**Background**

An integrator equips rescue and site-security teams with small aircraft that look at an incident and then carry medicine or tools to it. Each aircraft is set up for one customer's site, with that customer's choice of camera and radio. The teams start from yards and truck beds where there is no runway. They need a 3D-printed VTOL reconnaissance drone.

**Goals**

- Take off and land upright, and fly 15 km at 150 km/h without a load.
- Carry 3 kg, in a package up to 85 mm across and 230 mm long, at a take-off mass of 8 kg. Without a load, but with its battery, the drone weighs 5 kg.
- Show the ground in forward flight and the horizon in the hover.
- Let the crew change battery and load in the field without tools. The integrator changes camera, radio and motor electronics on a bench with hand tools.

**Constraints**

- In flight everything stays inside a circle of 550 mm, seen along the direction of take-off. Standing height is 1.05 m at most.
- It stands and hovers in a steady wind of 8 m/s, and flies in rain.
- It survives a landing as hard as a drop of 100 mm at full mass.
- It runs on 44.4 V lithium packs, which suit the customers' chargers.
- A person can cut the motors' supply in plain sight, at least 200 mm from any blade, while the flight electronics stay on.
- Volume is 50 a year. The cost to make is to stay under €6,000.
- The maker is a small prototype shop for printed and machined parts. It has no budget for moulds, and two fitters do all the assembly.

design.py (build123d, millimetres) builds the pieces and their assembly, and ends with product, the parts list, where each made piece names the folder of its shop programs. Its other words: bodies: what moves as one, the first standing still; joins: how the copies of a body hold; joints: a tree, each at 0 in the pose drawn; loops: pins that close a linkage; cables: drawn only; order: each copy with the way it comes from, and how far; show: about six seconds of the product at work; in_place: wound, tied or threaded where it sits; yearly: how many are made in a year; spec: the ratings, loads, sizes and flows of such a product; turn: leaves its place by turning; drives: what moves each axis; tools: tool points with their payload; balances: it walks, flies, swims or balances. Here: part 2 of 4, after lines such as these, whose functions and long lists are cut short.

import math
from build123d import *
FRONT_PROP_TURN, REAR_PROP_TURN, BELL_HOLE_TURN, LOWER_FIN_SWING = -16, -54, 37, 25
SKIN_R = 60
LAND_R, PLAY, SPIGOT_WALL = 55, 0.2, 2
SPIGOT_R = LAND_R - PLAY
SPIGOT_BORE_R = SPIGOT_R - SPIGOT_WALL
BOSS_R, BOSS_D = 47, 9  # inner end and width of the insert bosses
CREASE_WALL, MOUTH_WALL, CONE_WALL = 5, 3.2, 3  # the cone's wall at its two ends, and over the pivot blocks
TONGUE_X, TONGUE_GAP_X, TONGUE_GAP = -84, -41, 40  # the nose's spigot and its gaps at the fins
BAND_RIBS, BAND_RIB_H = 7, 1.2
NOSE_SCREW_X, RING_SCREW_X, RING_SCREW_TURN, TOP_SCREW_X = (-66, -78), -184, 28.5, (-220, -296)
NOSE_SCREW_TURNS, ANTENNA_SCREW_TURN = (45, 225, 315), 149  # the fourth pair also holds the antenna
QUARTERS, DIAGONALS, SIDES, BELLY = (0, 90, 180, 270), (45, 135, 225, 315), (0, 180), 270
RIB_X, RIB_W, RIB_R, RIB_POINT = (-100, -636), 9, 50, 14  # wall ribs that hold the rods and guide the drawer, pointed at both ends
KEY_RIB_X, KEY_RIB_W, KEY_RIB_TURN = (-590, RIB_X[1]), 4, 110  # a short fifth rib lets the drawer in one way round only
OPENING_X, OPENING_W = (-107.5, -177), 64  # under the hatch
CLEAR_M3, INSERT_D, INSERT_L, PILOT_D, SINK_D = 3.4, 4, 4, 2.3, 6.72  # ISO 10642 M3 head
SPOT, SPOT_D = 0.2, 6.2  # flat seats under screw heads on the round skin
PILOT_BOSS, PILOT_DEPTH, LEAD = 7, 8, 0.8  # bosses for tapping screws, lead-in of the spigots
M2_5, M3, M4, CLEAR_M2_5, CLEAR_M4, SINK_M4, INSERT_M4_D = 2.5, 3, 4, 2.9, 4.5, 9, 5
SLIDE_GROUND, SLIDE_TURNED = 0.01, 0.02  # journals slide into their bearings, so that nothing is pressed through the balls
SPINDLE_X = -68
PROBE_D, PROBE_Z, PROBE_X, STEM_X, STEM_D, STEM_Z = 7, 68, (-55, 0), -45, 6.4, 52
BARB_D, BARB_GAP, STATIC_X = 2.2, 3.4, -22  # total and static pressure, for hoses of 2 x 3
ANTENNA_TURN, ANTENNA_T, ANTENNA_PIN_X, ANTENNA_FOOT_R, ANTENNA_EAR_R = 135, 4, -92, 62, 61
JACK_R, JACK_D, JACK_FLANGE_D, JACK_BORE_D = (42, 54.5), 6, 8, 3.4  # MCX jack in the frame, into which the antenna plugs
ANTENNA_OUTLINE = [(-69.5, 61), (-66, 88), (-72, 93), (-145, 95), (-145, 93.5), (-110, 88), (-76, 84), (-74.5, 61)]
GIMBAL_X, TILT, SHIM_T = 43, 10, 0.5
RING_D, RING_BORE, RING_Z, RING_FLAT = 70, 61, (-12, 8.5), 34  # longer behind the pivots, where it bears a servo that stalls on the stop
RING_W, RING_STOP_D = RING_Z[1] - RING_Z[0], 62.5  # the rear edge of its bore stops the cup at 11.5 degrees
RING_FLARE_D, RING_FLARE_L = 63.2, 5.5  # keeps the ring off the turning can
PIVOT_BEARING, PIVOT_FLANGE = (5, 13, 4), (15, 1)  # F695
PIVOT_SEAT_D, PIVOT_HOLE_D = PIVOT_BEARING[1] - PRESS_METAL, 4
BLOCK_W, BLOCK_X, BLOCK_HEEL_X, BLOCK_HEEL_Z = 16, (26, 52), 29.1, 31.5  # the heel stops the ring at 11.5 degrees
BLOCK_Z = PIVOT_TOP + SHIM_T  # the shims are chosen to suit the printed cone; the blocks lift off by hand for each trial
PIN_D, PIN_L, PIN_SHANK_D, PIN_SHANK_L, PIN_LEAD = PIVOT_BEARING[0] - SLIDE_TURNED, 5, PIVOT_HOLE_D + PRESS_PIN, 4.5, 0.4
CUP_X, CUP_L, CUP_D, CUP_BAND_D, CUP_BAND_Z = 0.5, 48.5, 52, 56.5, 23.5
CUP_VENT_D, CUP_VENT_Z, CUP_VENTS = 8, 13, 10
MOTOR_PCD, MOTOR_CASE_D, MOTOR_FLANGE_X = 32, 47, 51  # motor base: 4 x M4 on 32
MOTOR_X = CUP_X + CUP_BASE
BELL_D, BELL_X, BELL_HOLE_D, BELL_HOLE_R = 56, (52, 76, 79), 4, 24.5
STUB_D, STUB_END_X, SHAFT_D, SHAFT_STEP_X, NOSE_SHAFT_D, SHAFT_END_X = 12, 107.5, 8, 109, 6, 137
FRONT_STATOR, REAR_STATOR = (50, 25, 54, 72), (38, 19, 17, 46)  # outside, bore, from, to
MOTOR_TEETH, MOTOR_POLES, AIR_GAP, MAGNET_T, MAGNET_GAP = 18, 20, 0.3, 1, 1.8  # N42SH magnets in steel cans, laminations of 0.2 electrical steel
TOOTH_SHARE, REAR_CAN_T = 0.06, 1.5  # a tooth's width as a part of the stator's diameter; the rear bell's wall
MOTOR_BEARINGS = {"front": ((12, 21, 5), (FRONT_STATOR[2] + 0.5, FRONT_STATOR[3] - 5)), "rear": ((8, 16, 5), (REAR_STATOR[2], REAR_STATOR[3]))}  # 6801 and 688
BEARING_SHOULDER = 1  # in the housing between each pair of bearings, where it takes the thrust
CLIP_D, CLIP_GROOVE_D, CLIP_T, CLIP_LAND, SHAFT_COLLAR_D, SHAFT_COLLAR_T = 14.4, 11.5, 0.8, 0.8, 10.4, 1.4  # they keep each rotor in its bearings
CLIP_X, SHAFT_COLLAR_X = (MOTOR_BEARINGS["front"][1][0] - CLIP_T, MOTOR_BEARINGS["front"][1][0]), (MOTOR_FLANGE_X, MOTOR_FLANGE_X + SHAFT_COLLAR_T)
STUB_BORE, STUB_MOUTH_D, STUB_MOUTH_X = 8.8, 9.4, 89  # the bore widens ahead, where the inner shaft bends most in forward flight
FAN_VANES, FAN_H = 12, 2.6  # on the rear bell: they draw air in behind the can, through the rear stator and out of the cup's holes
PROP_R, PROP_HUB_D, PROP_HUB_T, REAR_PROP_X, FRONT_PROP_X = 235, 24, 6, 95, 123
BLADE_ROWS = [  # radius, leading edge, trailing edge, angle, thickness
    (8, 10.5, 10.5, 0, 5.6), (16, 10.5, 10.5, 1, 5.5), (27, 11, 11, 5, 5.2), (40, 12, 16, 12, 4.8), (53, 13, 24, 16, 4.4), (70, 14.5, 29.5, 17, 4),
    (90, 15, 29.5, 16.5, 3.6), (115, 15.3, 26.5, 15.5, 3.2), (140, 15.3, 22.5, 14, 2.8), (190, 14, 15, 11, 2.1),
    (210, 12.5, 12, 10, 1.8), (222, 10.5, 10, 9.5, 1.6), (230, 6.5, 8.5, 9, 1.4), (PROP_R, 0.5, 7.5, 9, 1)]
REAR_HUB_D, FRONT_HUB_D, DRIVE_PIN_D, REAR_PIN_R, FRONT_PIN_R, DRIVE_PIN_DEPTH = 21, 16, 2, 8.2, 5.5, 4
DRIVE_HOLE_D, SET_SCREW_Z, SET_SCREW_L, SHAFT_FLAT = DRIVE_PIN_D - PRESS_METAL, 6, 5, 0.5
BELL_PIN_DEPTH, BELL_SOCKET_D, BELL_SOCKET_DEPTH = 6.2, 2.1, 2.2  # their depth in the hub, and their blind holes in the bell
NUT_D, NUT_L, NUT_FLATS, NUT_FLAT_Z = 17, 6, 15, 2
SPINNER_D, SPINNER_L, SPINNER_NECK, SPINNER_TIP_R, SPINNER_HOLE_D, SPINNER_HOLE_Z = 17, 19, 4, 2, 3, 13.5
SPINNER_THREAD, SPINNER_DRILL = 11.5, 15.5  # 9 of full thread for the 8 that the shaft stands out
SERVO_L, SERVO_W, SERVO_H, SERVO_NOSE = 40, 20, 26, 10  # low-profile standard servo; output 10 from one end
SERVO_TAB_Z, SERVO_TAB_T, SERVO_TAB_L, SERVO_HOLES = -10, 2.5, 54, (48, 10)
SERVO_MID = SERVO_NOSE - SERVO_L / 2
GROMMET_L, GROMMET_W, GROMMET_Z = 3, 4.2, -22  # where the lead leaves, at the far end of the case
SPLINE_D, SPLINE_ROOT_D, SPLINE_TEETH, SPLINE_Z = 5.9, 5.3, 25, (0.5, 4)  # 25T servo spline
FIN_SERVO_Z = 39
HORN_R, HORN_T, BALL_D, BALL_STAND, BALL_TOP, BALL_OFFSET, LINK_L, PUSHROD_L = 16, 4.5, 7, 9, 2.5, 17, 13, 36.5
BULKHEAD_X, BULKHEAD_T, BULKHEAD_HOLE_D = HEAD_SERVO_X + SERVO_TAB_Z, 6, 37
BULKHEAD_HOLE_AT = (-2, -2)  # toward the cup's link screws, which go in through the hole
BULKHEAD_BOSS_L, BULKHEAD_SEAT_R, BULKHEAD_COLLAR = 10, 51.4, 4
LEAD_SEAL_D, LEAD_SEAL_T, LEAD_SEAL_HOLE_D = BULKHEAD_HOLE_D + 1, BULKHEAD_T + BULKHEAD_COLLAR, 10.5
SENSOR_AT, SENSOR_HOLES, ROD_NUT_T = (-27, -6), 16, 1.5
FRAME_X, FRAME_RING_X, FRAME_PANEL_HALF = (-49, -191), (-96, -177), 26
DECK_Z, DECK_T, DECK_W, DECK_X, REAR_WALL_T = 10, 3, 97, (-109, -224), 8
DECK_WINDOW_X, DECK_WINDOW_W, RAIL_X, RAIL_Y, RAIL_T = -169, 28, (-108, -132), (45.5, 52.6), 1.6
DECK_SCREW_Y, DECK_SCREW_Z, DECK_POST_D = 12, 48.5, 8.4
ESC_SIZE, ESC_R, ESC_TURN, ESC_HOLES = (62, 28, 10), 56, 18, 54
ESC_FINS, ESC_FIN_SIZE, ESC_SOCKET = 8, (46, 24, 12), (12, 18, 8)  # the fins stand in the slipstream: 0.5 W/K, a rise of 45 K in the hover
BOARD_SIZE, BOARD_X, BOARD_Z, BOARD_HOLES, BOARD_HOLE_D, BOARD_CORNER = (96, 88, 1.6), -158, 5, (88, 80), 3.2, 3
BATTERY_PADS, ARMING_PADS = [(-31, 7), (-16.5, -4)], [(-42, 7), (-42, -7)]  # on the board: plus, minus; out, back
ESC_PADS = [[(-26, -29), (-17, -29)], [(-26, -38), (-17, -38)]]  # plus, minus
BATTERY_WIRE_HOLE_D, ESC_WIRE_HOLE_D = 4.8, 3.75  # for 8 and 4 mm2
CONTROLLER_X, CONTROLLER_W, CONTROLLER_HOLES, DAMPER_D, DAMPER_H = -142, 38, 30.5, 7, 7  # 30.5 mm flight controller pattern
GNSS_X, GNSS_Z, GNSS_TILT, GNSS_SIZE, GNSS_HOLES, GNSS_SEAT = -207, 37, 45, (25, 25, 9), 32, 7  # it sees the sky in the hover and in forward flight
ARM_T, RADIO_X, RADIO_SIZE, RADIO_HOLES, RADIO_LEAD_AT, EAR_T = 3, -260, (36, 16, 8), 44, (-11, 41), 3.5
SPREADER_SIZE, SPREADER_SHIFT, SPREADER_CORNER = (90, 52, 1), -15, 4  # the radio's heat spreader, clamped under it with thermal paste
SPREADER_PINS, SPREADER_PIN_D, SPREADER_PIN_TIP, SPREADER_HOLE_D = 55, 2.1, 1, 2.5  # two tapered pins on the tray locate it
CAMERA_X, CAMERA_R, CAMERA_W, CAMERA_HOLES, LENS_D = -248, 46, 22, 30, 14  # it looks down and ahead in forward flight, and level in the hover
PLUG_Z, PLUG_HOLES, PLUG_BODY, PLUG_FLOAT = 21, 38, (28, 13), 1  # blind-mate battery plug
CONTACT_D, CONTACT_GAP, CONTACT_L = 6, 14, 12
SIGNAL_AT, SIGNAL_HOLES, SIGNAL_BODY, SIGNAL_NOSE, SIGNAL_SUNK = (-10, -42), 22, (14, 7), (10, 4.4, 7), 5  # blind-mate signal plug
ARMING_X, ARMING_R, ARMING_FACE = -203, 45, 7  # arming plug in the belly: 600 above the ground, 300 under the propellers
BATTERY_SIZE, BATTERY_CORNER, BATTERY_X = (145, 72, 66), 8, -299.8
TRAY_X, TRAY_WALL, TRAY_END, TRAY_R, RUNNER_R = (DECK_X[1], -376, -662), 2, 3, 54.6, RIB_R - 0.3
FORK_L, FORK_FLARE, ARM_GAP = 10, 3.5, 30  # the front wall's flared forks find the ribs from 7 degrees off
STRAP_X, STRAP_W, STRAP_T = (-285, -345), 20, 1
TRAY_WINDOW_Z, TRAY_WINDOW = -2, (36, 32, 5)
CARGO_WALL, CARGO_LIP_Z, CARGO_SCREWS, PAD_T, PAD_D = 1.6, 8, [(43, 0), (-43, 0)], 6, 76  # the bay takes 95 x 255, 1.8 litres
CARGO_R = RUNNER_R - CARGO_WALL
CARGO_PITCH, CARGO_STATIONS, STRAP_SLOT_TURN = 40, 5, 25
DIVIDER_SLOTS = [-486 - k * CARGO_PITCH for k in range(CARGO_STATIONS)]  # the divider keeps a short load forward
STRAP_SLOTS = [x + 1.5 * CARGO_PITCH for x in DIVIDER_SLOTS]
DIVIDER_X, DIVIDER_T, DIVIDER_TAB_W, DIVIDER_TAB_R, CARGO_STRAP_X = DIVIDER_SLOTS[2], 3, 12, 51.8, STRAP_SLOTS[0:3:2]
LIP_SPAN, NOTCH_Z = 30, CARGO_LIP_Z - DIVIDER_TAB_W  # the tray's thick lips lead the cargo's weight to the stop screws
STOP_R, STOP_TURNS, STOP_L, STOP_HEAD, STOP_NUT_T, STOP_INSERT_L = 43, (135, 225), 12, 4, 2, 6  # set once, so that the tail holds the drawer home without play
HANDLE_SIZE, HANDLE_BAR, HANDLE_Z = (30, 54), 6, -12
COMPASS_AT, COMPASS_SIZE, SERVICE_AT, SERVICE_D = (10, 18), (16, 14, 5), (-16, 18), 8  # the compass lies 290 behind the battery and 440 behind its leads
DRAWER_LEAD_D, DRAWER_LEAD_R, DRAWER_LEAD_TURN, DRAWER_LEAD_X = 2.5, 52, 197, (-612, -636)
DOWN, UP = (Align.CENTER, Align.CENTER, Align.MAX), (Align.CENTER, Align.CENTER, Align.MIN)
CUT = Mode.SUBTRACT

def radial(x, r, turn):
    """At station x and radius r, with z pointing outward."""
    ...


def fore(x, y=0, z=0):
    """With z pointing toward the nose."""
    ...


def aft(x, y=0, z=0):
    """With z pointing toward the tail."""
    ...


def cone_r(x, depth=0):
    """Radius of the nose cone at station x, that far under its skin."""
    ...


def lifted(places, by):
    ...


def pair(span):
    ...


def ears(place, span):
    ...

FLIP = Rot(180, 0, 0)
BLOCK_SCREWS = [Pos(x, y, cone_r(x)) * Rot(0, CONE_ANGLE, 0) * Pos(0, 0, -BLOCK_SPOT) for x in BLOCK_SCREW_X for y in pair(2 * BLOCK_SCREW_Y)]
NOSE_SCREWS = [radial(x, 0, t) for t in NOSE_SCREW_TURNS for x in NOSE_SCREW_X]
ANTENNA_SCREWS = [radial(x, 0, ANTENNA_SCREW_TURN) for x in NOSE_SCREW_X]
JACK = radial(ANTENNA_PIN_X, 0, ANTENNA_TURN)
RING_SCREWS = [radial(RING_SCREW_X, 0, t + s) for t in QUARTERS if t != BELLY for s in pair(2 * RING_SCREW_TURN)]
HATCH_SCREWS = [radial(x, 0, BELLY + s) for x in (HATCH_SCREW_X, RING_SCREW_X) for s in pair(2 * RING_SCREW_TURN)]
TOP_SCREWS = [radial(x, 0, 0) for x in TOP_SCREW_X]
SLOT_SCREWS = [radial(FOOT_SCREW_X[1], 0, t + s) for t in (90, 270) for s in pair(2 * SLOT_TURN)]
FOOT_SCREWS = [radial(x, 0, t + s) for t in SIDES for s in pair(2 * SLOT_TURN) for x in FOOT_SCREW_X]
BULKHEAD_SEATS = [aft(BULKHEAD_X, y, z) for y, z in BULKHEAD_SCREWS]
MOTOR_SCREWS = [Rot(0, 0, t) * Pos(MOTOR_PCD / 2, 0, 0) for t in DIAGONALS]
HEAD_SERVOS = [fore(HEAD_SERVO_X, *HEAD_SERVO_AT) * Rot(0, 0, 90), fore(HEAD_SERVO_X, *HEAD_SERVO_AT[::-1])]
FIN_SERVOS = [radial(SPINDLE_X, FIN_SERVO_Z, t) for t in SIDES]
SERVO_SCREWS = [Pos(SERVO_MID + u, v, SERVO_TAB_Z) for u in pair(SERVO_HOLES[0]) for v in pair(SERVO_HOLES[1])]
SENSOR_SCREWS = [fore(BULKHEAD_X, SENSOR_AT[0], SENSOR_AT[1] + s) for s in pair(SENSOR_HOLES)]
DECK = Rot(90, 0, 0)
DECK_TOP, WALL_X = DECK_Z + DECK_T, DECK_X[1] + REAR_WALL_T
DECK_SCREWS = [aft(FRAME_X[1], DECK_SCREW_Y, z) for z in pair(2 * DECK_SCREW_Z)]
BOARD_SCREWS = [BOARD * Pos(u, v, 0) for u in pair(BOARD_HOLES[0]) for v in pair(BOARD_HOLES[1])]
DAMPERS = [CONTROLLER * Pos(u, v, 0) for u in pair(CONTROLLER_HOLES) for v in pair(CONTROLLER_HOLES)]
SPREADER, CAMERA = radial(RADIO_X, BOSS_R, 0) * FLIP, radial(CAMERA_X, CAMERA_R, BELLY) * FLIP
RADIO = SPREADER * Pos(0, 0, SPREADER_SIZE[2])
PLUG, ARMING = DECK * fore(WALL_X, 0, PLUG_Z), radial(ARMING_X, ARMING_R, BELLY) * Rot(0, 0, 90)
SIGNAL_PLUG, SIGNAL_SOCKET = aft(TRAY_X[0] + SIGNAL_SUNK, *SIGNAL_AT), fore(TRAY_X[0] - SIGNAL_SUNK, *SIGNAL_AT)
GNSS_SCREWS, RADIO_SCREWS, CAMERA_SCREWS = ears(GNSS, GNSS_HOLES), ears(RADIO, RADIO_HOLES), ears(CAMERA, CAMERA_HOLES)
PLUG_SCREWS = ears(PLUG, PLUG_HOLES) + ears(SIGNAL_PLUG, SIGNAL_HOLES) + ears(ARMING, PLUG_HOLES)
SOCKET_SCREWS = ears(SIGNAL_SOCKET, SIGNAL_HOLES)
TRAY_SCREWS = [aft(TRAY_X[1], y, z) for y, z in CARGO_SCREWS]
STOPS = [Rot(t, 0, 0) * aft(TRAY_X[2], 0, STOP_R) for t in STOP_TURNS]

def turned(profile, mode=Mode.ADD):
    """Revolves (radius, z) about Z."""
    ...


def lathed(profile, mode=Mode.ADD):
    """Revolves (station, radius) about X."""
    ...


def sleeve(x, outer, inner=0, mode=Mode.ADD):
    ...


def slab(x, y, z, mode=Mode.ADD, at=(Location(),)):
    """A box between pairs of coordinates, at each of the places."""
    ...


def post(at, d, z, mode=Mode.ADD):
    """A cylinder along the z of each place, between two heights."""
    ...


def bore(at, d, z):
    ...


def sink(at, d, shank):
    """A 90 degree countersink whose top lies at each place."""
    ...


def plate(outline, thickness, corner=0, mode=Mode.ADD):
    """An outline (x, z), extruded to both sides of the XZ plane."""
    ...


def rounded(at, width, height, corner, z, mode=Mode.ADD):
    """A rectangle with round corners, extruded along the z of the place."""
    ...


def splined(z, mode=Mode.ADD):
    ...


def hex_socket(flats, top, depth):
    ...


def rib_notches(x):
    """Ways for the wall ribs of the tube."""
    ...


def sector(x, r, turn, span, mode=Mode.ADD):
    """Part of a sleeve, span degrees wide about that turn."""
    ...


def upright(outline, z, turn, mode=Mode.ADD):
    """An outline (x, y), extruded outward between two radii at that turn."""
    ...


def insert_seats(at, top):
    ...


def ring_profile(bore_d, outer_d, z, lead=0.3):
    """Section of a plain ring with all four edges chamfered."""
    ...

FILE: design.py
def make_gimbal_ring():
    seats = [Rot(0, 0, t) * Rot(0, 90, 0) for t in QUARTERS]
    rear, front = RING_Z
    with BuildPart() as p:
        turned([(RING_BORE / 2, rear + RING_FLARE_L), (RING_STOP_D / 2, rear), (RING_D / 2 - 0.3, rear), (RING_D / 2, rear + 0.3),
                (RING_D / 2, front - 0.5), (RING_D / 2 - 0.5, front), (RING_FLARE_D / 2, front), (RING_BORE / 2, front - RING_FLARE_L)])
        slab(pair(RING_D), pair(RING_D), (RING_FLAT, RING_D), CUT, seats)
        bore(seats, PIVOT_SEAT_D, (RING_BORE / 2 - 2, RING_D))
        sink(lifted(seats, RING_FLAT), PIVOT_BEARING[1] + 0.6, PIVOT_SEAT_D)
    return p.part


def block_outline():
    """Side view of the pivot block, about the pivot's axis."""
    rear, front = BLOCK_X
    corners = [(front, BLOCK_Z), (front, cone_r(front, CONE_WALL)), (rear, cone_r(rear, CONE_WALL)), (rear, BLOCK_HEEL_Z), (BLOCK_HEEL_X, BLOCK_HEEL_Z), (BLOCK_HEEL_X, BLOCK_Z)]
    return [(x - GIMBAL_X, z) for x, z in corners]


def make_pivot_block():
    with BuildPart() as p:
        plate(block_outline(), BLOCK_W)
        bore([Location()], PIVOT_HOLE_D, (BLOCK_Z, SKIN_R))
        sink([Pos(0, 0, BLOCK_Z) * FLIP], PIVOT_HOLE_D + 0.5, PIVOT_HOLE_D)
        bore([Pos(-GIMBAL_X, 0, 0) * s for s in BLOCK_SCREWS], M2_5, (-8, 0))
    return p.part


def make_pivot_pin():
    """Its shank is pressed into the block up to the step, and its journal slides into the bearing."""
    r, shank = PIN_D / 2, PIN_SHANK_D / 2
    with BuildPart() as p:
        turned([(0, -PIN_L), (r - PIN_LEAD, -PIN_L), (r, PIN_LEAD - PIN_L), (r, 0), (shank, 0), (shank, PIN_SHANK_L - PIN_LEAD), (shank - PIN_LEAD, PIN_SHANK_L), (0, PIN_SHANK_L)])
    return p.part


def servo_pocket(at, z):
    """With a slot at its far end, through which the lead and its grommet pass."""
    end = SERVO_NOSE - SERVO_L
    slab((SERVO_NOSE + 0.3, end - 0.3), pair(SERVO_W + 0.6), z, CUT, at)
    slab((end, end - GROMMET_L - 2), pair(GROMMET_W + 0.6), z, CUT, at)


def make_head_bulkhead():
    x, hole = (BULKHEAD_X, BULKHEAD_X - BULKHEAD_T), [fore(BULKHEAD_X, *BULKHEAD_HOLE_AT)]
    screws = [s * h for s in HEAD_SERVOS for h in SERVO_SCREWS]
    with BuildPart() as p:
        sleeve(x, SPIGOT_BORE_R - 0.3)
        post(screws, PILOT_BOSS, (-PILOT_DEPTH, 0))
        servo_pocket(HEAD_SERVOS, (-SERVO_H, 0))
        bore(screws, PILOT_D, (-PILOT_DEPTH, 0))
        bore(BULKHEAD_SEATS, CLEAR_M3, (0, BULKHEAD_T))
        bore(SENSOR_SCREWS, CLEAR_M3, (-BULKHEAD_T, 0))
        post(hole, BULKHEAD_HOLE_D + 3.2, (0, BULKHEAD_COLLAR))  # keeps rain from the hole
        bore(hole, BULKHEAD_HOLE_D, (-BULKHEAD_T, BULKHEAD_COLLAR))
    return p.part


def make_lead_seal():
    """Foam plug round the six phase leads."""
    with BuildPart() as p:
        post([Pos(*BULKHEAD_HOLE_AT)], LEAD_SEAL_D, (0, LEAD_SEAL_T))
        bore([Location()], LEAD_SEAL_HOLE_D, (0, LEAD_SEAL_T))
    return p.part


def make_rear_hub():
    length = REAR_PROP_X - BELL_X[2]
    with BuildPart() as p:
        turned(ring_profile(STUB_D, REAR_HUB_D, (0, length)))
        bore([Pos(0, y, 0) for y in pair(2 * REAR_PIN_R)], DRIVE_HOLE_D, (0, BELL_PIN_DEPTH))
        bore([Pos(0, y, length) for y in pair(2 * REAR_PIN_R)], DRIVE_HOLE_D, (-DRIVE_PIN_DEPTH, 0))
    return p.part


def make_front_hub():
    length = FRONT_PROP_X - SHAFT_STEP_X
    with BuildPart() as p:
        turned(ring_profile(NOSE_SHAFT_D, FRONT_HUB_D, (0, length)))
        bore([Pos(0, 0, SET_SCREW_Z) * Rot(0, -90, 0)], M4, (0, FRONT_HUB_D))
        bore([Pos(0, y, length) for y in pair(2 * FRONT_PIN_R)], DRIVE_HOLE_D, (-DRIVE_PIN_DEPTH, 0))
    return p.part


def make_rear_nut():
    with BuildPart() as p:
        turned(ring_profile(STUB_D, NUT_D, (0, NUT_L)))
        slab((NUT_FLATS / 2, NUT_D), pair(NUT_D), (NUT_FLAT_Z, NUT_L), CUT, [Rot(0, 0, t) for t in SIDES])
    return p.part


def make_pointed_nut():
    r, hole = SPINNER_D / 2, NOSE_SHAFT_D / 2
    with BuildPart() as p:
        with BuildSketch(Plane.XZ):
            with BuildLine():
                Polyline((SPINNER_TIP_R, SPINNER_L), (0, SPINNER_L), (0, SPINNER_DRILL), (hole - 0.5, SPINNER_DRILL), (hole - 0.5, SPINNER_THREAD),
                         (hole, SPINNER_THREAD), (hole, 0), (r - 0.3, 0), (r, 0.3), (r, SPINNER_NECK))
                TangentArc((r, SPINNER_NECK), (SPINNER_TIP_R, SPINNER_L), tangent=(0, 1))
            make_face()
        revolve(axis=Axis.Z)  # its thread is M6 left-hand, as the front propeller turns clockwise seen from ahead
        bore([Pos(0, 0, SPINNER_HOLE_Z) * Rot(90, 0, 0)], SPINNER_HOLE_D, pair(SPINNER_D))  # for a tommy bar
    return p.part


# ================================================================ frame and trays
def make_servo_frame():
    front, rear = FRAME_X
    seat = FIN_SERVO_Z + SERVO_TAB_Z
    nose, tail = SPINDLE_X + SERVO_NOSE, SPINDLE_X + SERVO_NOSE - SERVO_L
    halves = [Rot(t, 0, 0) for t in SIDES]
    screws = [s * h for s in FIN_SERVOS for h in SERVO_SCREWS]
    neck, inner = SPIGOT_BORE_R - PLAY, SPIGOT_BORE_R - PLAY - 1.8
    with BuildPart() as p:
        sleeve((front, TONGUE_X - 1), SPIGOT_R, inner)
        slab((front, TONGUE_X - 1), pair(TONGUE_GAP - 2 * PLAY), pair(2 * SKIN_R), Mode.INTERSECT)
        lathed([(front, inner), (front, neck - LEAD), (front - LEAD, neck), (TONGUE_X - 0.5, neck), (TONGUE_X - 0.5, SPIGOT_R), (rear + LEAD, SPIGOT_R), (rear, SPIGOT_R - LEAD),
                (rear, BOSS_R), (FRAME_RING_X[1], BOSS_R), (FRAME_RING_X[1] + 5, SPIGOT_BORE_R), (FRAME_RING_X[0] - 2, SPIGOT_BORE_R), (FRAME_RING_X[0], inner)])
        # open to belly and back between the rings: two panels remain
        slab((OPENING_X[0], FRAME_RING_X[1]), pair(2 * SKIN_R), (FRAME_PANEL_HALF, SKIN_R), CUT, [DECK * h for h in halves])
        slab((front - 8, TONGUE_X + 4), pair(2 * SKIN_R), pair(40), CUT)
        # wells for the fin servos
        slab((front, tail - 9), pair(SERVO_W + 5), (seat - 8, inner + 0.5), at=halves)
        post(FOOT_SCREWS + SLOT_SCREWS + HATCH_SCREWS[:2] + [JACK], BOSS_D, (BOSS_R, SPIGOT_R - 1))
        post(NOSE_SCREWS + ANTENNA_SCREWS, BOSS_D, (BOSS_R - 1, neck - 1))
        slab((front, tail - 9), pair(SERVO_W + 0.8), (seat, SKIN_R), CUT, halves)
        servo_pocket(FIN_SERVOS, (-SERVO_H, SERVO_TAB_Z))
        bore(screws, PILOT_D, (-PILOT_DEPTH, 0))
        # rails and way for the deck, and the screws that draw it home
        for y in (RAIL_Y, (-RAIL_Y[0], -RAIL_Y[1])):
            slab(RAIL_X, y, (DECK_Z - PLAY - RAIL_T, DECK_TOP + PLAY + RAIL_T), at=[DECK])
        slab((RAIL_X[0], rear), pair(DECK_W + 3 * PLAY), (DECK_Z - PLAY, DECK_TOP + PLAY), CUT, [DECK])
        bore(DECK_SCREWS, PILOT_D, (-PILOT_DEPTH, 0))
        rib_notches((FRAME_RING_X[0] - 2, rear))
        insert_seats(FOOT_SCREWS + SLOT_SCREWS + RING_SCREWS + HATCH_SCREWS + NOSE_SCREWS + ANTENNA_SCREWS, SPIGOT_R)
        bore([JACK], JACK_D + PLAY, (JACK_R[0], SKIN_R))
        bore([JACK], JACK_FLANGE_D + 2 * PLAY, (JACK_R[1] - 1, SKIN_R))
    return p.part


def panel_seat(place, body, z, play=0.5):
    """Window for a panel plug."""
    rounded(place, body[0] + 2 * play, body[1] + 2 * play, 2, z, CUT)


def signal_seat(place):
    """Boss in a wall, in which the flange of the signal plug or socket is sunk."""
    rounded(place, SIGNAL_HOLES + 11, SIGNAL_BODY[1] + 7, 5, (-PILOT_DEPTH, SIGNAL_SUNK))
    rounded(place, SIGNAL_HOLES + 7.6, SIGNAL_BODY[1] + 2.6, 3, (0, SIGNAL_SUNK), CUT)
    panel_seat(place, SIGNAL_BODY, (-PILOT_DEPTH - 2, 0))


def make_avionics_tray():
    front, rear = DECK_X
    reach = GNSS_X + GNSS_SEAT - WALL_X + 1
    with BuildPart(mode=Mode.PRIVATE) as deck:
        plate([(WALL_X - 1, DECK_Z), (front - 3, DECK_Z), (front, DECK_Z + 1), (front, DECK_TOP - 1), (front - 3, DECK_TOP), (WALL_X - 1, DECK_TOP)], DECK_W)
        slab((DECK_WINDOW_X, rear), pair(DECK_WINDOW_W), (DECK_Z, DECK_TOP), CUT)
        plate([(WALL_X - 1, GNSS_Z - GNSS_SEAT), (GNSS_X + GNSS_SEAT, GNSS_Z - GNSS_SEAT), (WALL_X - 1, GNSS_Z - GNSS_SEAT + reach)], GNSS_HOLES + PILOT_BOSS)
    with BuildPart() as p:
        # rear wall, against which the drawer docks
        lathed([(WALL_X, 0), (WALL_X, SPIGOT_R), (rear + LEAD, SPIGOT_R), (rear, SPIGOT_R - LEAD), (rear, BOSS_R + 2), (WALL_X - 2, BOSS_R + 1), (WALL_X - 2, 0)])
        slab(pair(PLUG_HOLES + PILOT_BOSS), pair(PLUG_BODY[1] + 6), (-REAR_WALL_T, 0), at=[PLUG])
        panel_seat(PLUG, PLUG_BODY, (-REAR_WALL_T, 0), PLUG_FLOAT)
        add(deck.part, rotation=(90, 0, 0))
        signal_seat(SIGNAL_PLUG)
        post(DECK_SCREWS, DECK_POST_D, (0, FRAME_X[1] - rear))
        bore(DECK_SCREWS, CLEAR_M3, (0, DECK_T))
        bore(DECK_SCREWS, SPOT_D, (DECK_T, FRAME_X[1] - rear))
        # arms beside the battery, for the radio and the camera
        end = TOP_SCREW_X[1] - BOSS_D / 2
        slab((WALL_X, end), pair(RADIO_SIZE[1]), (BOSS_R, BOSS_R + ARM_T))
        sector((WALL_X, end), (BOSS_R + 1, SPIGOT_R), 0, 9)
        post(ears(SPREADER, SPREADER_PINS), SPREADER_PIN_D, (0, SPREADER_SIZE[2]))
        with Locations(*ears(RADIO, SPREADER_PINS)):
            Cone(SPREADER_PIN_D / 2, SPREADER_PIN_D / 4, SPREADER_PIN_TIP, align=UP)
        slab((WALL_X, CAMERA_X - CAMERA_HOLES / 2 - PILOT_BOSS / 2), (CAMERA_R, CAMERA_R + ARM_T), pair(CAMERA_W))
        slab((WALL_X, CAMERA_X + LENS_D / 2 + 2), (CAMERA_R, CAMERA_R + PILOT_DEPTH), pair(PILOT_BOSS + 1))
        post(CAMERA_SCREWS, PILOT_BOSS, (-PILOT_DEPTH, 0))
        bore([CAMERA], LENS_D + 0.6, (-PILOT_DEPTH, 0))
        bore([fore(rear, *RADIO_LEAD_AT)], 8, (0, 2 * REAR_WALL_T + 1))  # for the radio's leads
        # shelf of the arming socket
        slab((WALL_X - 1, ARMING_X + PLUG_BODY[1] / 2 + 2.5), (ARMING_R - PILOT_DEPTH, ARMING_R), pair(PLUG_HOLES + PILOT_BOSS + 1))
        panel_seat(ARMING, PLUG_BODY, (-PILOT_DEPTH, 0))
        # seats of the boards
        post(BOARD_SCREWS, PILOT_BOSS, (BOARD_Z - DECK_Z, 0))
        post(DAMPERS, PILOT_BOSS + 1, (-6, 0))
        bore(DAMPERS, INSERT_D, (-6, 0))
        bore(BOARD_SCREWS + ears(SPREADER, RADIO_HOLES) + CAMERA_SCREWS + PLUG_SCREWS, PILOT_D, (-PILOT_DEPTH, 0))
        bore(GNSS_SCREWS, PILOT_D, (-PILOT_DEPTH - 4, 0))
        rib_notches((WALL_X, rear))
        insert_seats(TOP_SCREWS, SPIGOT_R)
    return p.part

def make_battery_tray():
    front, rear, _ = TRAY_X
    _, width, height = BATTERY_SIZE
    fork, lip = front - FORK_L, height / 2 - BATTERY_CORNER - 2
    with BuildPart() as p:
        rounded(fore(0), width + 0.6 + 2 * TRAY_WALL, height + 2 * TRAY_WALL, BATTERY_CORNER + TRAY_WALL, (rear, front))
        ends = [front, *[x - s for x in STRAP_X for s in pair(STRAP_W + 2)], rear]
        for runner in zip(ends[::2], ends[1::2]):  # they bear on the lower ribs, and have gaps for the straps
            slab(runner, pair(RIB_W), (RUNNER_R - 5, RUNNER_R), at=[Rot(t, 0, 0) for t in DIAGONALS[1:3]])
        rounded(fore(0), width + 0.6, height, BATTERY_CORNER - 0.3, (rear, front), CUT)
        slab((front, rear), pair(2 * SKIN_R), (lip, SKIN_R), CUT)
        for x in STRAP_X:
            rounded(Pos(x, 0, TRAY_WINDOW_Z) * Rot(90, 0, 0), *TRAY_WINDOW, pair(2 * SKIN_R), CUT)
        # the rear wall stays inside the ribs, and has a chamfer toward the nose
        lathed([(rear, 0), (rear, RUNNER_R), (rear + 1, RUNNER_R), (rear + TRAY_END, RUNNER_R - 2), (rear + TRAY_END, 0)])
        post(TRAY_SCREWS, PILOT_BOSS + 1, (-PILOT_DEPTH, 0))
        bore(TRAY_SCREWS, PILOT_D, (-PILOT_DEPTH, 0))
        # front wall, with forks for the ribs and gaps for the camera, the radio and its heat spreader
        lathed([(front, 0), (front, TRAY_R - 2), (front - 2, TRAY_R), (fork + LEAD, TRAY_R), (fork, TRAY_R - LEAD), (fork, TRAY_R - 3), (front - TRAY_END, TRAY_R - 3), (front - TRAY_END, 0)])
        for turn, half in (*[(t, RIB_W / 2 + 1.5 * PLAY) for t in DIAGONALS], (KEY_RIB_TURN, KEY_RIB_W / 2 + 3 * PLAY)):
            side = [(front + 1, half + FORK_FLARE), (front, half + FORK_FLARE), (fork + 4, half), (fork - 1, half)]
            upright(side + [(x, -y) for x, y in reversed(side)], (RUNNER_R, SKIN_R), turn, CUT)
        slab((front, fork), pair(ARM_GAP), (width / 2 + 0.3 + TRAY_WALL, SKIN_R), CUT, [Rot(BELLY, 0, 0)])
        slab((front, fork), pair(ARM_GAP), (RADIO.position.Z - RADIO_SIZE[2] - 1, SKIN_R), CUT)
        slab((front, fork), pair(2 * SKIN_R), (RADIO.position.Z - 1, SKIN_R), CUT)
        slab((front - TRAY_END, fork), pair(2 * SKIN_R), (lip, SKIN_R), CUT)  # the battery lifts out here
        panel_seat(PLUG, PLUG_BODY, (-REAR_WALL_T - TRAY_END, 0), PLUG_FLOAT)
        signal_seat(SIGNAL_SOCKET)
        bore(SOCKET_SCREWS, PILOT_D, (-PILOT_DEPTH, 0))
    return p.part


def make_cargo_tray():
    _, front, rear = TRAY_X
    depth, width = HANDLE_SIZE
    keel, along = Rot(180, 0, 0), Rot(DRAWER_LEAD_TURN, 0, 0)
    clips = [x - CARGO_PITCH / 2 for x in STRAP_SLOTS]
    with BuildPart() as p:
        sleeve((front, rear), RUNNER_R, CARGO_R)
        for turn in (90, BELLY):
            sector((front, rear), (RUNNER_R - 1, DIVIDER_TAB_R), turn, LIP_SPAN)
        slab((front, rear), pair(2 * SKIN_R), (CARGO_LIP_Z, SKIN_R), CUT)
        # slots for the straps and the divider
        for x in STRAP_SLOTS:
            slab(pair(STRAP_W + 1), pair(3), (CARGO_R - 1, RUNNER_R + 1), CUT, [radial(x, 0, 180 + s) for s in pair(2 * STRAP_SLOT_TURN)])
        for x in DIVIDER_SLOTS:
            slab((x + PLAY, x - DIVIDER_T - PLAY), pair(2 * SKIN_R), (NOTCH_Z, CARGO_LIP_Z), CUT)
            slab((x + PLAY, x - DIVIDER_T - PLAY), pair(DIVIDER_TAB_W + 2 * PLAY), (CARGO_R - 3, SKIN_R), CUT, [keel])
        # clips and way for the lead of the compass and the service socket
        for x in clips:
            slab((x, x - DIVIDER_T), pair(DRAWER_LEAD_D + 3.5), (RUNNER_R - 1, TRAY_R - 0.4), at=[along])
            bore([along * aft(x, 0, DRAWER_LEAD_R)], DRAWER_LEAD_D + 0.5, (0, DIVIDER_T))
            slab((x, x - DIVIDER_T), pair(DRAWER_LEAD_D - 0.4), (DRAWER_LEAD_R, SKIN_R), CUT, [along])
        slab(DRAWER_LEAD_X, pair(DRAWER_LEAD_D + 3.5), (CARGO_R - 1, SKIN_R), CUT, [along])
        sleeve((front, front - TRAY_END), RUNNER_R)
        bore(TRAY_SCREWS, CLEAR_M3, (0, TRAY_END))
        # rear wall with its pull loop and the seats of the stop screws, which are joined to the shell
        sleeve((rear + TRAY_END, rear), RUNNER_R)
        loop = Pos(rear - depth / 2 + 1, 0, HANDLE_Z)
        rounded(loop, depth + 2, width, 10, pair(HANDLE_BAR))
        rounded(loop * Pos(HANDLE_BAR / 2 - 1, 0, 0), depth - HANDLE_BAR, width - 2 * HANDLE_BAR, 5, pair(HANDLE_BAR), CUT)
        for turn in STOP_TURNS:
            sector((rear + STOP_INSERT_L + 2, rear), (STOP_R - 7, RUNNER_R - 1), turn, 30)
        bore(STOPS, INSERT_M4_D, (-STOP_INSERT_L - 2, 0))
        bore([fore(rear, *SERVICE_AT)], SERVICE_D + 2 * PLAY, (0, TRAY_END))
        bore([fore(rear, COMPASS_AT[0], COMPASS_AT[1] + COMPASS_SIZE[1] / 2 + 4)], 6, (0, TRAY_END))
        bore(TRAY_SCREWS, 8, (front - rear - TRAY_END, front - rear))  # for the driver
    return p.part


def make_cargo_divider():
    """It drops into the tray's slots, and the tube's ribs keep it there."""
    x = (0, -DIVIDER_T)
    with BuildPart() as p:
        sleeve(x, RUNNER_R)
        slab(x, pair(2 * SKIN_R), (CARGO_LIP_Z + PLAY, -SKIN_R), CUT)
        sleeve(x, CARGO_R - PLAY)
        slab(x, pair(2 * DIVIDER_TAB_R - 1), (NOTCH_Z, CARGO_LIP_Z + PLAY))
        slab(x, pair(DIVIDER_TAB_W), (0, 0.6 - DIVIDER_TAB_R))
        slab(x, pair(DRAWER_LEAD_D + 3.5), (CARGO_R - 6, SKIN_R), CUT, [Rot(DRAWER_LEAD_TURN, 0, 0)])
        bore([fore(0, 0, PAD_D / 2 + 5)], 6, x)  # for a hook or a fingertip
    return p.part


def make_cargo_pad():
    with BuildPart() as p:
        Cylinder(PAD_D / 2, PAD_T, align=UP)
    return p.part


def make_heat_spreader():
    with BuildPart() as p:
        rounded(Pos(SPREADER_SHIFT, 0, 0), *SPREADER_SIZE[:2], SPREADER_CORNER, (0, SPREADER_SIZE[2]))
        bore(ears(Location(), RADIO_HOLES), CLEAR_M3, (0, SPREADER_SIZE[2]))
        bore(ears(Location(), SPREADER_PINS), SPREADER_HOLE_D, (0, SPREADER_SIZE[2]))
    return p.part


def make_power_board():
    with BuildPart() as p:
        rounded(Location(), *BOARD_SIZE[:2], BOARD_CORNER, (0, BOARD_SIZE[2]))
        bore([Pos(u, v, 0) for u in pair(BOARD_HOLES[0]) for v in pair(BOARD_HOLES[1])], BOARD_HOLE_D, (0, BOARD_SIZE[2]))
        bore([Pos(*pad) for pad in BATTERY_PADS + ARMING_PADS], BATTERY_WIRE_HOLE_D, (0, BOARD_SIZE[2]))
        bore([Pos(*pad) for pads in ESC_PADS for pad in pads], ESC_WIRE_HOLE_D, (0, BOARD_SIZE[2]))
    return p.part


# ================================================================ bought: propellers and coaxial motor unit (axis z, stations as heights)
def make_propeller(hand, bore_d, pin_r):
    """Carbon propeller, 470 x 230; blades along y. hand: 1 turns right-handed about z."""
    foil = [(0, 0), (0.04, 0.52), (0.3, 1), (0.65, 0.72), (1, 0.1)]
    with BuildPart() as blade:
        for r, lead, trail, angle, thickness in BLADE_ROWS:
            chord, slope, blend = lead + trail, math.tan(math.radians(angle)), min(max((r - 16) / 37, 0), 1)
            with BuildSketch(Plane.XZ.offset(-r)):
                with BuildLine():
                    ends = []
                    for side in (1, -1):
                        line = []
                        for u, t in foil:
                            x, full = lead - u * chord, t + (1 - blend) * (min(1, 1.5 * t) - t) + (1 - blend) * 0.4 * (u == 1)
                            line.append((-hand * x, PROP_HUB_T / 2 + slope * (x + 4) + blend * 0.16 * chord * u * (1 - u) + side * full * thickness / 2))
                        ends.append(Spline(line) @ 1)
                    Line(*ends)
                make_face()
        loft()
    with BuildPart() as p:
        Cylinder(PROP_HUB_D / 2, PROP_HUB_T, align=UP)
        for turn in SIDES:
            add(blade.part, rotation=(0, 0, turn))
        bore([Location()], bore_d, (0, PROP_HUB_T))
        bore([Pos(0, y, 0) for y in pair(2 * pin_r)], DRIVE_PIN_D + SLIDE_TURNED, (0, PROP_HUB_T))
    return p.part


def make_motor_housing():
    r = MOTOR_CASE_D / 2
    flange = MOTOR_FLANGE_X
    with BuildPart() as p:
        turned([(0, MOTOR_X), (r - 0.5, MOTOR_X), (r, MOTOR_X + 0.5), (r, flange), (FRONT_STATOR[1] / 2, flange), (FRONT_STATOR[1] / 2, FRONT_STATOR[3]), (10.5, FRONT_STATOR[3]),
                (10.5, FRONT_STATOR[2]), (8, FRONT_STATOR[2]), (8, REAR_STATOR[2]), (REAR_STATOR[1] / 2, REAR_STATOR[2]), (REAR_STATOR[1] / 2, flange - 3),
                (r - 1.2, flange - 3), (r - 1.2, MOTOR_X + 5), (0, MOTOR_X + 5)])
        for (_, seat, width), (rear, front) in MOTOR_BEARINGS.values():
            turned([(seat / 2 - BEARING_SHOULDER, rear + width), (seat / 2, rear + width), (seat / 2, front), (seat / 2 - BEARING_SHOULDER, front)])
        bore([Pos(0, 0, MOTOR_X) * s for s in MOTOR_SCREWS], 4, (0, 5))
        bore([Rot(0, 0, k * 360 / CUP_VENTS) * Pos(0, 0, CUP_X + CUP_VENT_Z + 1) * Rot(0, 90, 0) for k in range(CUP_VENTS)], 7, (r - 2, r + 1))
        bore([Rot(0, 0, t) * Pos(17.5, 0, flange) for t in range(0, 360, 60)], 7, (-3, 0))
    return p.part


def make_stator(outer, inner, z0, z1):  # laminations with their coils
    yoke, shoe = inner / 2 + 2, outer / 2 - 1.2
    teeth = [Rot(0, 0, k * 360 / MOTOR_TEETH) for k in range(MOTOR_TEETH)]
    with BuildPart() as p:
        turned([(shoe, z0), (outer / 2, z0), (outer / 2, z1), (shoe, z1)])
        slab((0, outer), pair(1.6), (z0, z1), CUT, [t * Rot(0, 0, 180 / MOTOR_TEETH) for t in teeth])
        turned([(inner / 2, z0), (yoke, z0), (yoke, z1), (inner / 2, z1)])
        slab((yoke - 1, shoe + 0.3), pair(TOOTH_SHARE * outer), (z0, z1), at=teeth)
        slab((yoke + 0.8, shoe - 0.7), pair(yoke / 3), (z0 - 1.2, z1 + 1.2), at=teeth)
    return p.part


def make_magnet_ring(outer, _, z0, z1):
    r = outer / 2 + AIR_GAP
    with BuildPart() as p:
        turned([(r, z0), (r + MAGNET_T, z0), (r + MAGNET_T, z1), (r, z1)])
        slab((0, r + MAGNET_T - 0.4), pair(MAGNET_GAP), (z0, z1), CUT, [Rot(0, 0, k * 360 / MOTOR_POLES) for k in range(MOTOR_POLES)])
    return p.part


def make_front_bell():
    r, inner, (z0, z1, z2) = BELL_D / 2, FRONT_STATOR[0] / 2 + AIR_GAP + MAGNET_T, BELL_X
    hollow, stub, groove, heel = STUB_BORE / 2, STUB_D / 2, CLIP_GROOVE_D / 2, CLIP_X[0] - CLIP_LAND
    with BuildPart() as p:
        turned([(inner, z0), (r, z0), (r, z1 - 0.6), (r - 0.6, z1), (REAR_HUB_D / 2, z2), (stub, z2), (stub, STUB_END_X - 0.6), (stub - 0.6, STUB_END_X), (hollow, STUB_END_X),
                (hollow, heel), (stub, heel), (stub, FRONT_STATOR[3]), (7.2, FRONT_STATOR[3]), (7.2, z2 - 3), (inner, z1 - 1.8)])
        turned([(groove, CLIP_X[0]), (stub, CLIP_X[0]), (stub, CLIP_X[1]), (groove, CLIP_X[1])], CUT)
        bore([Location()], STUB_MOUTH_D, (STUB_MOUTH_X, STUB_END_X))
        bore([Rot(0, 0, BELL_HOLE_TURN - REAR_PROP_TURN + t) * Pos(0, BELL_HOLE_R, 0) for t in QUARTERS], BELL_HOLE_D, (z1 - 2, z2))
        bore([Pos(0, y, z2) for y in pair(2 * REAR_PIN_R)], BELL_SOCKET_D, (-BELL_SOCKET_DEPTH, 0))
    return p.part


def make_rear_bell():  # with the inner shaft
    inner, (z0, z1) = REAR_STATOR[0] / 2 + AIR_GAP + MAGNET_T, REAR_STATOR[2:]
    shaft, nose = SHAFT_D / 2, NOSE_SHAFT_D / 2
    with BuildPart() as p:
        turned([(0, z0 - 3), (inner + REAR_CAN_T, z0 - 3), (inner + REAR_CAN_T, z1 + 1), (inner, z1 + 1), (inner, z0 - 1.6), (5.2, z0 - 1.6), (5.2, z0), (shaft, z0), (shaft, SHAFT_STEP_X),
                (nose, SHAFT_STEP_X), (nose, SHAFT_END_X - 0.6), (nose - 0.6, SHAFT_END_X), (0, SHAFT_END_X)])
        bore([Rot(0, 0, t) * Pos(11.5, 0, z0) for t in range(0, 360, 60)], 8, (-4, 0))
        slab((16, inner + REAR_CAN_T - 0.1), pair(1), (z0 - 3 - FAN_H, z0 - 2), at=[Rot(0, 0, k * 360 / FAN_VANES) for k in range(FAN_VANES)])
        slab((SHAFT_FLAT - nose, -nose - 1), pair(6), (SHAFT_STEP_X + 3, SHAFT_STEP_X + 9), CUT)
    return p.part


def make_inner_ring(bore_d, outer_d, width):
    r = bore_d / 2 + 0.16 * (outer_d - bore_d)
    with BuildPart() as p:
        turned([(bore_d / 2, 0), (r, 0), (r, 0.3 * width), (r - 0.35, 0.4 * width), (r - 0.35, 0.6 * width), (r, 0.7 * width), (r, width), (bore_d / 2, width)])
    return p.part


def make_outer_ring(bore_d, outer_d, width, flange=None):
    """With its balls and shields."""
    r, inner = outer_d / 2, bore_d / 2 + 0.16 * (outer_d - bore_d) + 0.02
    race = r - 0.16 * (outer_d - bore_d)
    with BuildPart() as p:
        turned([(race, 0), (r - 0.15, 0), (r, 0.15), (r, width - 0.15), (r - 0.15, width), (race, width), (race, width - 0.3), (inner, width - 0.3),
                (inner, 0.7 * width), (inner - 0.35, 0.6 * width), (inner - 0.35, 0.4 * width), (inner, 0.3 * width), (inner, 0.3), (race, 0.3)])
        if flange:
            turned([(race, width - flange[1]), (flange[0] / 2, width - flange[1]), (flange[0] / 2, width), (race, width)])
    return p.part


# ================================================================ bought: servos, linkage, electronics
def make_servo_case():
    with BuildPart() as p:
        rounded(Pos(SERVO_MID, 0, 0), SERVO_L, SERVO_W, 1.5, (-SERVO_H, -2))
        rounded(Pos(-5, 0, 0), 28, 18, 8, (-2, 0))
        rounded(Pos(SERVO_MID, 0, SERVO_TAB_Z), SERVO_TAB_L, SERVO_W - 2, 2, (0, SERVO_TAB_T))
        slab((SERVO_NOSE - SERVO_L, SERVO_NOSE - SERVO_L - GROMMET_L), pair(GROMMET_W), (GROMMET_Z - 1.5, GROMMET_Z + 1.5))
        bore(SERVO_SCREWS, CLEAR_M3, (0, SERVO_TAB_T))
        bore([Location()], 9.1, (-2, 0))
        bore([Location()], 14.1, (-6.1, -2))
    return p.part


def make_servo_output():
    with BuildPart() as p:
        turned([(0, -6.05), (7, -6.05), (7, -2.05), (4.5, -2.05), (4.5, SPLINE_Z[0]), (0, SPLINE_Z[0])])
        splined(SPLINE_Z)
        bore([Location()], 3, (-3, SPLINE_Z[1]))
    return p.part


def make_servo_horn():
    with BuildPart() as p:
        with BuildSketch():
            Circle(6)
            with Locations((-HORN_R, 0)):
                Circle(4)
            make_hull()
        extrude(amount=HORN_T)
        splined((0, SPLINE_Z[1] - SPLINE_Z[0] + 0.1), CUT)
        bore([Location()], 3.2, (0, HORN_T))
        bore([Pos(-HORN_R, 0, 0)], 3, (0, HORN_T))
    return p.part


def make_link_ball():
    with BuildPart() as p:
        Sphere(BALL_D / 2)
        slab(pair(BALL_D), pair(BALL_D), (BALL_TOP, BALL_D), CUT)
        turned([(0, -BALL_STAND), (3.5, -BALL_STAND), (3.5, 1 - BALL_STAND), (2.1, -4), (2.1, 0), (0, 0)])
        bore([Location()], 3.1, (-BALL_STAND, BALL_TOP))
    return p.part


def make_link_eye():
    barrel = [Rot(0, 90, 0)]
    with BuildPart() as p:
        Cylinder(5, 3.2)
        slab((0, 7), pair(4.5), pair(3))
        post(barrel, 5.5, (6, LINK_L))
        Sphere(BALL_D / 2 + 0.03, mode=CUT)
        bore(barrel, 3, (6.5, LINK_L))
    return p.part


def make_speed_controller():
    """Potted in a finned case. Underneath: keyed sockets for the phases (MR60, ahead), the supply (XT60, behind) and the throttle lead."""
    length, width, height = ESC_SIZE
    long, wide, high = ESC_SOCKET
    pitch = (ESC_FIN_SIZE[1] - 1) / (ESC_FINS - 1)
    with BuildPart() as p:
        rounded(Location(), length, width, 2, (-height, 0))
        with BuildSketch(Plane.XZ) as fin:
            Trapezoid(ESC_FIN_SIZE[0], ESC_FIN_SIZE[2], 60, align=(Align.CENTER, Align.MIN))
        for k in range(ESC_FINS):
            extrude(Pos(0, (k - (ESC_FINS - 1) / 2) * pitch, 0) * fin.sketch, 0.5, both=True)
        for side in (1, -1):
            slab((side * 5, side * (5 + long)), pair(wide), (-height - high, -height))
            slab((side * 9, side * (5 + long)), pair(wide - 2), (1 - height - high, -height - 1), CUT)
        slab(pair(6), pair(8), (-height - 4, -height))
        bore([Pos(x, 0, 0) for x in pair(ESC_HOLES)], M3, (-7, 0))
    return p.part


def make_flight_controller():
    with BuildPart() as p:
        rounded(Location(), CONTROLLER_W, CONTROLLER_W, 3.5, (0, 1.6))
        slab(pair(10), pair(10), (1.6, 3), at=[Rot(0, 0, 45)])  # processor
        slab(pair(3), pair(3), (1.6, 2.6), at=[Pos(9, 6, 0), Pos(-9, -6, 0)])  # two inertial sensors
        slab((14, 19), pair(10), (1.6, 6), at=[Rot(0, 0, t) * Pos(0, s, 0) for t in QUARTERS for s in pair(11)])  # keyed sockets
        bore([Pos(u, v, 0) for u in pair(CONTROLLER_HOLES) for v in pair(CONTROLLER_HOLES)], 3.2, (0, 1.6))
    return p.part


def make_damper():
    with BuildPart() as p:
        turned([(0, -4), (1.5, -4), (1.5, 0), (DAMPER_D / 2, 0), (DAMPER_D / 2 - 0.5, DAMPER_H / 2), (DAMPER_D / 2, DAMPER_H), (1.5, DAMPER_H), (1.5, 2), (0, 2)])
    return p.part


def make_module(size, holes):
    """A small electronic unit with two ears along x."""
    with BuildPart() as p:
        rounded(Location(), size[0], size[1], 2, (0, size[2]))
        rounded(Location(), holes + 7, 7, 3, (0, EAR_T))
        bore([Pos(u, 0, 0) for u in pair(holes)], CLEAR_M3, (0, EAR_T))
    return p.part


def make_airspeed_sensor():
    with BuildPart() as p:
        rounded(Location(), 12, SENSOR_HOLES + 7, 2, (0, 6))
        post([Pos(0, v, 0) for v in pair(2 * BARB_GAP)], BARB_D, (6, 10))
        bore([Pos(0, v, 0) for v in pair(SENSOR_HOLES)], 3, (0, 5.5))
    return p.part


def make_camera():
    with BuildPart() as p:
        rounded(Location(), CAMERA_W, CAMERA_W, 2, (0, 6))
        rounded(Location(), CAMERA_HOLES + 7, 7, 3, (0, EAR_T))
        turned([(0, -7), (5, -7), (5.5, -8), (LENS_D / 2, -8), (LENS_D / 2, 0), (0, 0)])
        bore([Pos(u, 0, 0) for u in pair(CAMERA_HOLES)], CLEAR_M3, (0, EAR_T))
    return p.part


def panel_body(body, holes, z):
    """Body of a panel plug or socket, and its flange, which bears on z = 0."""
    rounded(Location(), holes + 7, body[1] + 2, 3, (0, 2))
    rounded(Location(), *body, 2, z)
    bore(ears(Location(), holes), CLEAR_M3, (0, 2))


def contact_pins(z):
    """Two pins with tapered tips, from z[0] down to z[1]."""
    with BuildPart(mode=Mode.PRIVATE) as pin:
        turned([(0, z[1]), (CONTACT_D / 2 - 1.2, z[1]), (CONTACT_D / 2, z[1] + 2), (CONTACT_D / 2, z[0]), (0, z[0])])
    with Locations(*ears(Location(), CONTACT_GAP)):
        add(pin.part)


def make_battery_plug():
    """Its insert floats in the flange."""
    face = -REAR_WALL_T - TRAY_END
    with BuildPart() as p:
        panel_body(PLUG_BODY, PLUG_HOLES, (face, 4))
        post(ears(Location(), CONTACT_GAP), CONTACT_D + 0.5, (4, 8))
        contact_pins((face, face - CONTACT_L))
    return p.part


def make_signal_plug():
    with BuildPart() as p:
        panel_body(SIGNAL_BODY, SIGNAL_HOLES, (-PILOT_DEPTH - 1, SIGNAL_SUNK))
        slab(pair(SIGNAL_NOSE[0]), pair(SIGNAL_NOSE[1]), (SIGNAL_SUNK, SIGNAL_SUNK + SIGNAL_NOSE[2]))
        chamfer(p.edges().group_by(Axis.Z)[-1], 1.2)
    return p.part


def make_signal_socket():
    with BuildPart() as p:
        panel_body(SIGNAL_BODY, SIGNAL_HOLES, (-PILOT_DEPTH - 1, SIGNAL_SUNK - 0.5))
        slab(pair(SIGNAL_NOSE[0] + PLAY), pair(SIGNAL_NOSE[1] + PLAY), (SIGNAL_SUNK - SIGNAL_NOSE[2] - 0.5, SIGNAL_SUNK), CUT)
    return p.part


def make_arming_socket():
    contacts = ears(Location(), CONTACT_GAP)
    with BuildPart() as p:
        panel_body(PLUG_BODY, PLUG_HOLES, (-PILOT_DEPTH - 2, ARMING_FACE))
        post(contacts, CONTACT_D + 0.5, (-PILOT_DEPTH - 7, -PILOT_DEPTH))
        bore(contacts, CONTACT_D, (ARMING_FACE - CONTACT_L - 0.5, ARMING_FACE))
    return p.part


def make_arming_plug():
    """A bridge between two pins, with an eye for a lanyard."""
    grip = SKIN_R - ARMING_R + 8
    with BuildPart() as p:
        rounded(Location(), *PLUG_BODY, 3, (ARMING_FACE, grip))
        contact_pins((ARMING_FACE, ARMING_FACE - CONTACT_L))
        plate([(-9, grip - 1), (9, grip - 1), (5, grip + 7), (-5, grip + 7)], 4)
        bore([Pos(0, 0, grip + 3) * Rot(90, 0, 0)], 4, pair(6))
    return p.part


def make_battery():
    """A cased pack that lifts out of the tray; its sockets, for the aircraft or the charger, are sunk in its front face."""
    contacts = ears(DECK * fore(BATTERY_SIZE[0] / 2, 0, PLUG_Z), CONTACT_GAP)
    with BuildPart() as p:
        rounded(fore(0), *BATTERY_SIZE[1:], BATTERY_CORNER, pair(BATTERY_SIZE[0]))
        bore(contacts, CONTACT_D, (-CONTACT_L - 0.5, 0))
        sink(contacts, CONTACT_D + 2, CONTACT_D)
    return p.part


def make_strap():
    width, height = BATTERY_SIZE[1] + 0.6 + 2 * TRAY_WALL, BATTERY_SIZE[2] + TRAY_WALL
    at, corner = fore(0, 0, -TRAY_WALL / 2), BATTERY_CORNER + TRAY_WALL
    with BuildPart() as p:
        rounded(at, width + 2 * STRAP_T, height + 2 * STRAP_T, corner + STRAP_T, pair(STRAP_W))
        rounded(at, width, height, corner, pair(STRAP_W), CUT)
    return p.part


def make_cargo_strap():
    """It passes under the tray's keel through two slots, and is drawn tight over the load."""
    x = pair(STRAP_W)
    with BuildPart() as p:
        sector(x, (CARGO_R - STRAP_T, CARGO_R), 0, 360 - 2 * STRAP_SLOT_TURN)
        sector(x, (RUNNER_R, RUNNER_R + STRAP_T), 180, 2 * STRAP_SLOT_TURN)
        slab(x, pair(STRAP_T), (CARGO_R - STRAP_T - 0.1, RUNNER_R + STRAP_T + 0.1), at=[Rot(180 + s, 0, 0) for s in pair(2 * STRAP_SLOT_TURN)])
    return p.part


def make_compass():
    with BuildPart() as p:
        rounded(Location(), *COMPASS_SIZE[:2], 2, (0, COMPASS_SIZE[2]))
    return p.part


def make_service_socket():
    with BuildPart() as p:
        turned([(0, -8), (SERVICE_D / 2, -8), (SERVICE_D / 2, 0), (6, 0), (6, 2), (SERVICE_D / 2, 2), (SERVICE_D / 2, 8), (2.8, 8), (2.8, 2), (0, 2)])
    return p.part


def make_antenna_jack():
    (low, top), r = JACK_R, JACK_D / 2
    with BuildPart() as p:
        turned([(0, low), (r, low), (r, top - 1), (JACK_FLANGE_D / 2, top - 1), (JACK_FLANGE_D / 2, top), (JACK_BORE_D / 2 + 0.6, top), (JACK_BORE_D / 2, top - 0.6),
                (JACK_BORE_D / 2, top - 5), (0, top - 5)])
    return p.part


def make_probe():
    """Pitot-static tube, with a stem for its two hoses."""
    along, stem = [fore(0, 0, PROBE_Z)], [Pos(STEM_X, 0, 0)]
    total, static = pair(BARB_GAP)
    barbs = [Pos(STEM_X, y, 0) for y in (total, static)]
    with BuildPart() as p:
        post(along, PROBE_D, PROBE_X)
        fillet(p.edges().filter_by(GeomType.CIRCLE), 1)
        post(barbs, BARB_D, (STEM_Z, PROBE_Z))
        post(stem, STEM_D, (LAND_R + 1.5, PROBE_Z))
        post(stem, STEM_D + 1.6, (SKIN_R + BAND_RIB_H, PROBE_Z - PROBE_D / 2))
        bore(along, 3.5, (PROBE_X[1] - 8, PROBE_X[1]))
        bore([fore(0, total, PROBE_Z)], 1.4, (STEM_X - 1, PROBE_X[1] - 6))
        bore([fore(0, static, PROBE_Z)], 1.4, (STEM_X - 1, STATIC_X + 1))
        bore([Pos(STATIC_X, static, PROBE_Z)], 0.8, pair(PROBE_D))
        bore(barbs, 1.2, (STEM_Z, PROBE_Z))
    return p.part


def make_antenna():
    """Blade antenna."""
    screws, ear = [Rot(-ANTENNA_TURN, 0, 0) * s for s in ANTENNA_SCREWS], ANTENNA_SCREW_TURN - ANTENNA_TURN
    front = NOSE_SCREW_X[0] + 4
    with BuildPart() as p:
        sector((front, ANTENNA_PIN_X - 4), (SKIN_R, ANTENNA_FOOT_R), 0, 9)
        sector((front, NOSE_SCREW_X[1] - 4), (SKIN_R, ANTENNA_EAR_R + SPOT), ear / 2 + 2, ear + 4)
        plate(ANTENNA_OUTLINE, ANTENNA_T)
        post([Pos(ANTENNA_PIN_X, 0, 0)], JACK_BORE_D, (JACK_R[1] - 4.5, SKIN_R + 1))
        bore(screws, CLEAR_M3, (LAND_R, ANTENNA_FOOT_R))
        bore(screws, SPOT_D, (ANTENNA_EAR_R, ANTENNA_FOOT_R))
    return p.part


# ================================================================ bought: standard parts
SCREW_HEADS = {"button": {3: (5.7, 1.65, 2)}, "cap": {2.5: (4.5, 2.5, 2), 3: (5.5, 3, 2.5), 4: (7, STOP_HEAD, 3)}, "sunk": {3: (6.72, 1.86, 2), 4: (8.96, 2.48, 2.5)}}


def make_screw(kind, d, length):
    head, high, key = SCREW_HEADS[kind][d]
    r, h = d / 2, head / 2
    tip = [(0, -length), (r - 0.35, -length), (r, 0.35 - length)]
    with BuildPart() as p:
        if kind == "sunk":
            turned([*tip, (r, -high), (h, 0), (0, 0)])
        elif kind == "cap":
            turned([*tip, (r, 0), (h, 0), (h, high - 0.3), (h - 0.3, high), (0, high)])
        else:
            turned([*tip, (r, 0), (h, 0), (h, 0.15 * high), (0.88 * h, 0.45 * high), (0.45 * h, high), (0, high)])
        hex_socket(key, 0 if kind == "sunk" else high, 0.6 * high)
    return p.part


def make_flanged_screw(length):
    """ISO 7380-2 M3."""
    with BuildPart() as p:
        turned([(0, -length), (1.15, -length), (1.5, 0.35 - length), (1.5, 0), (3.45, 0), (3.45, 0.7), (2.6, 0.7), (1.3, 1.65), (0, 1.65)])
        hex_socket(2, 1.65, 1)
    return p.part

def make_tapping_screw(length):
    with BuildPart() as p:
        turned([(0, -length), (0.3, -length), (1.45, 2.3 - length), (1.45, 0), (2.75, 0), (2.75, 1.4), (1.8, 2.4), (0, 2.4)])
        slab(pair(2.8), pair(0.6), (1, 2.4), CUT, [Location(), Rot(0, 0, 90)])
    return p.part
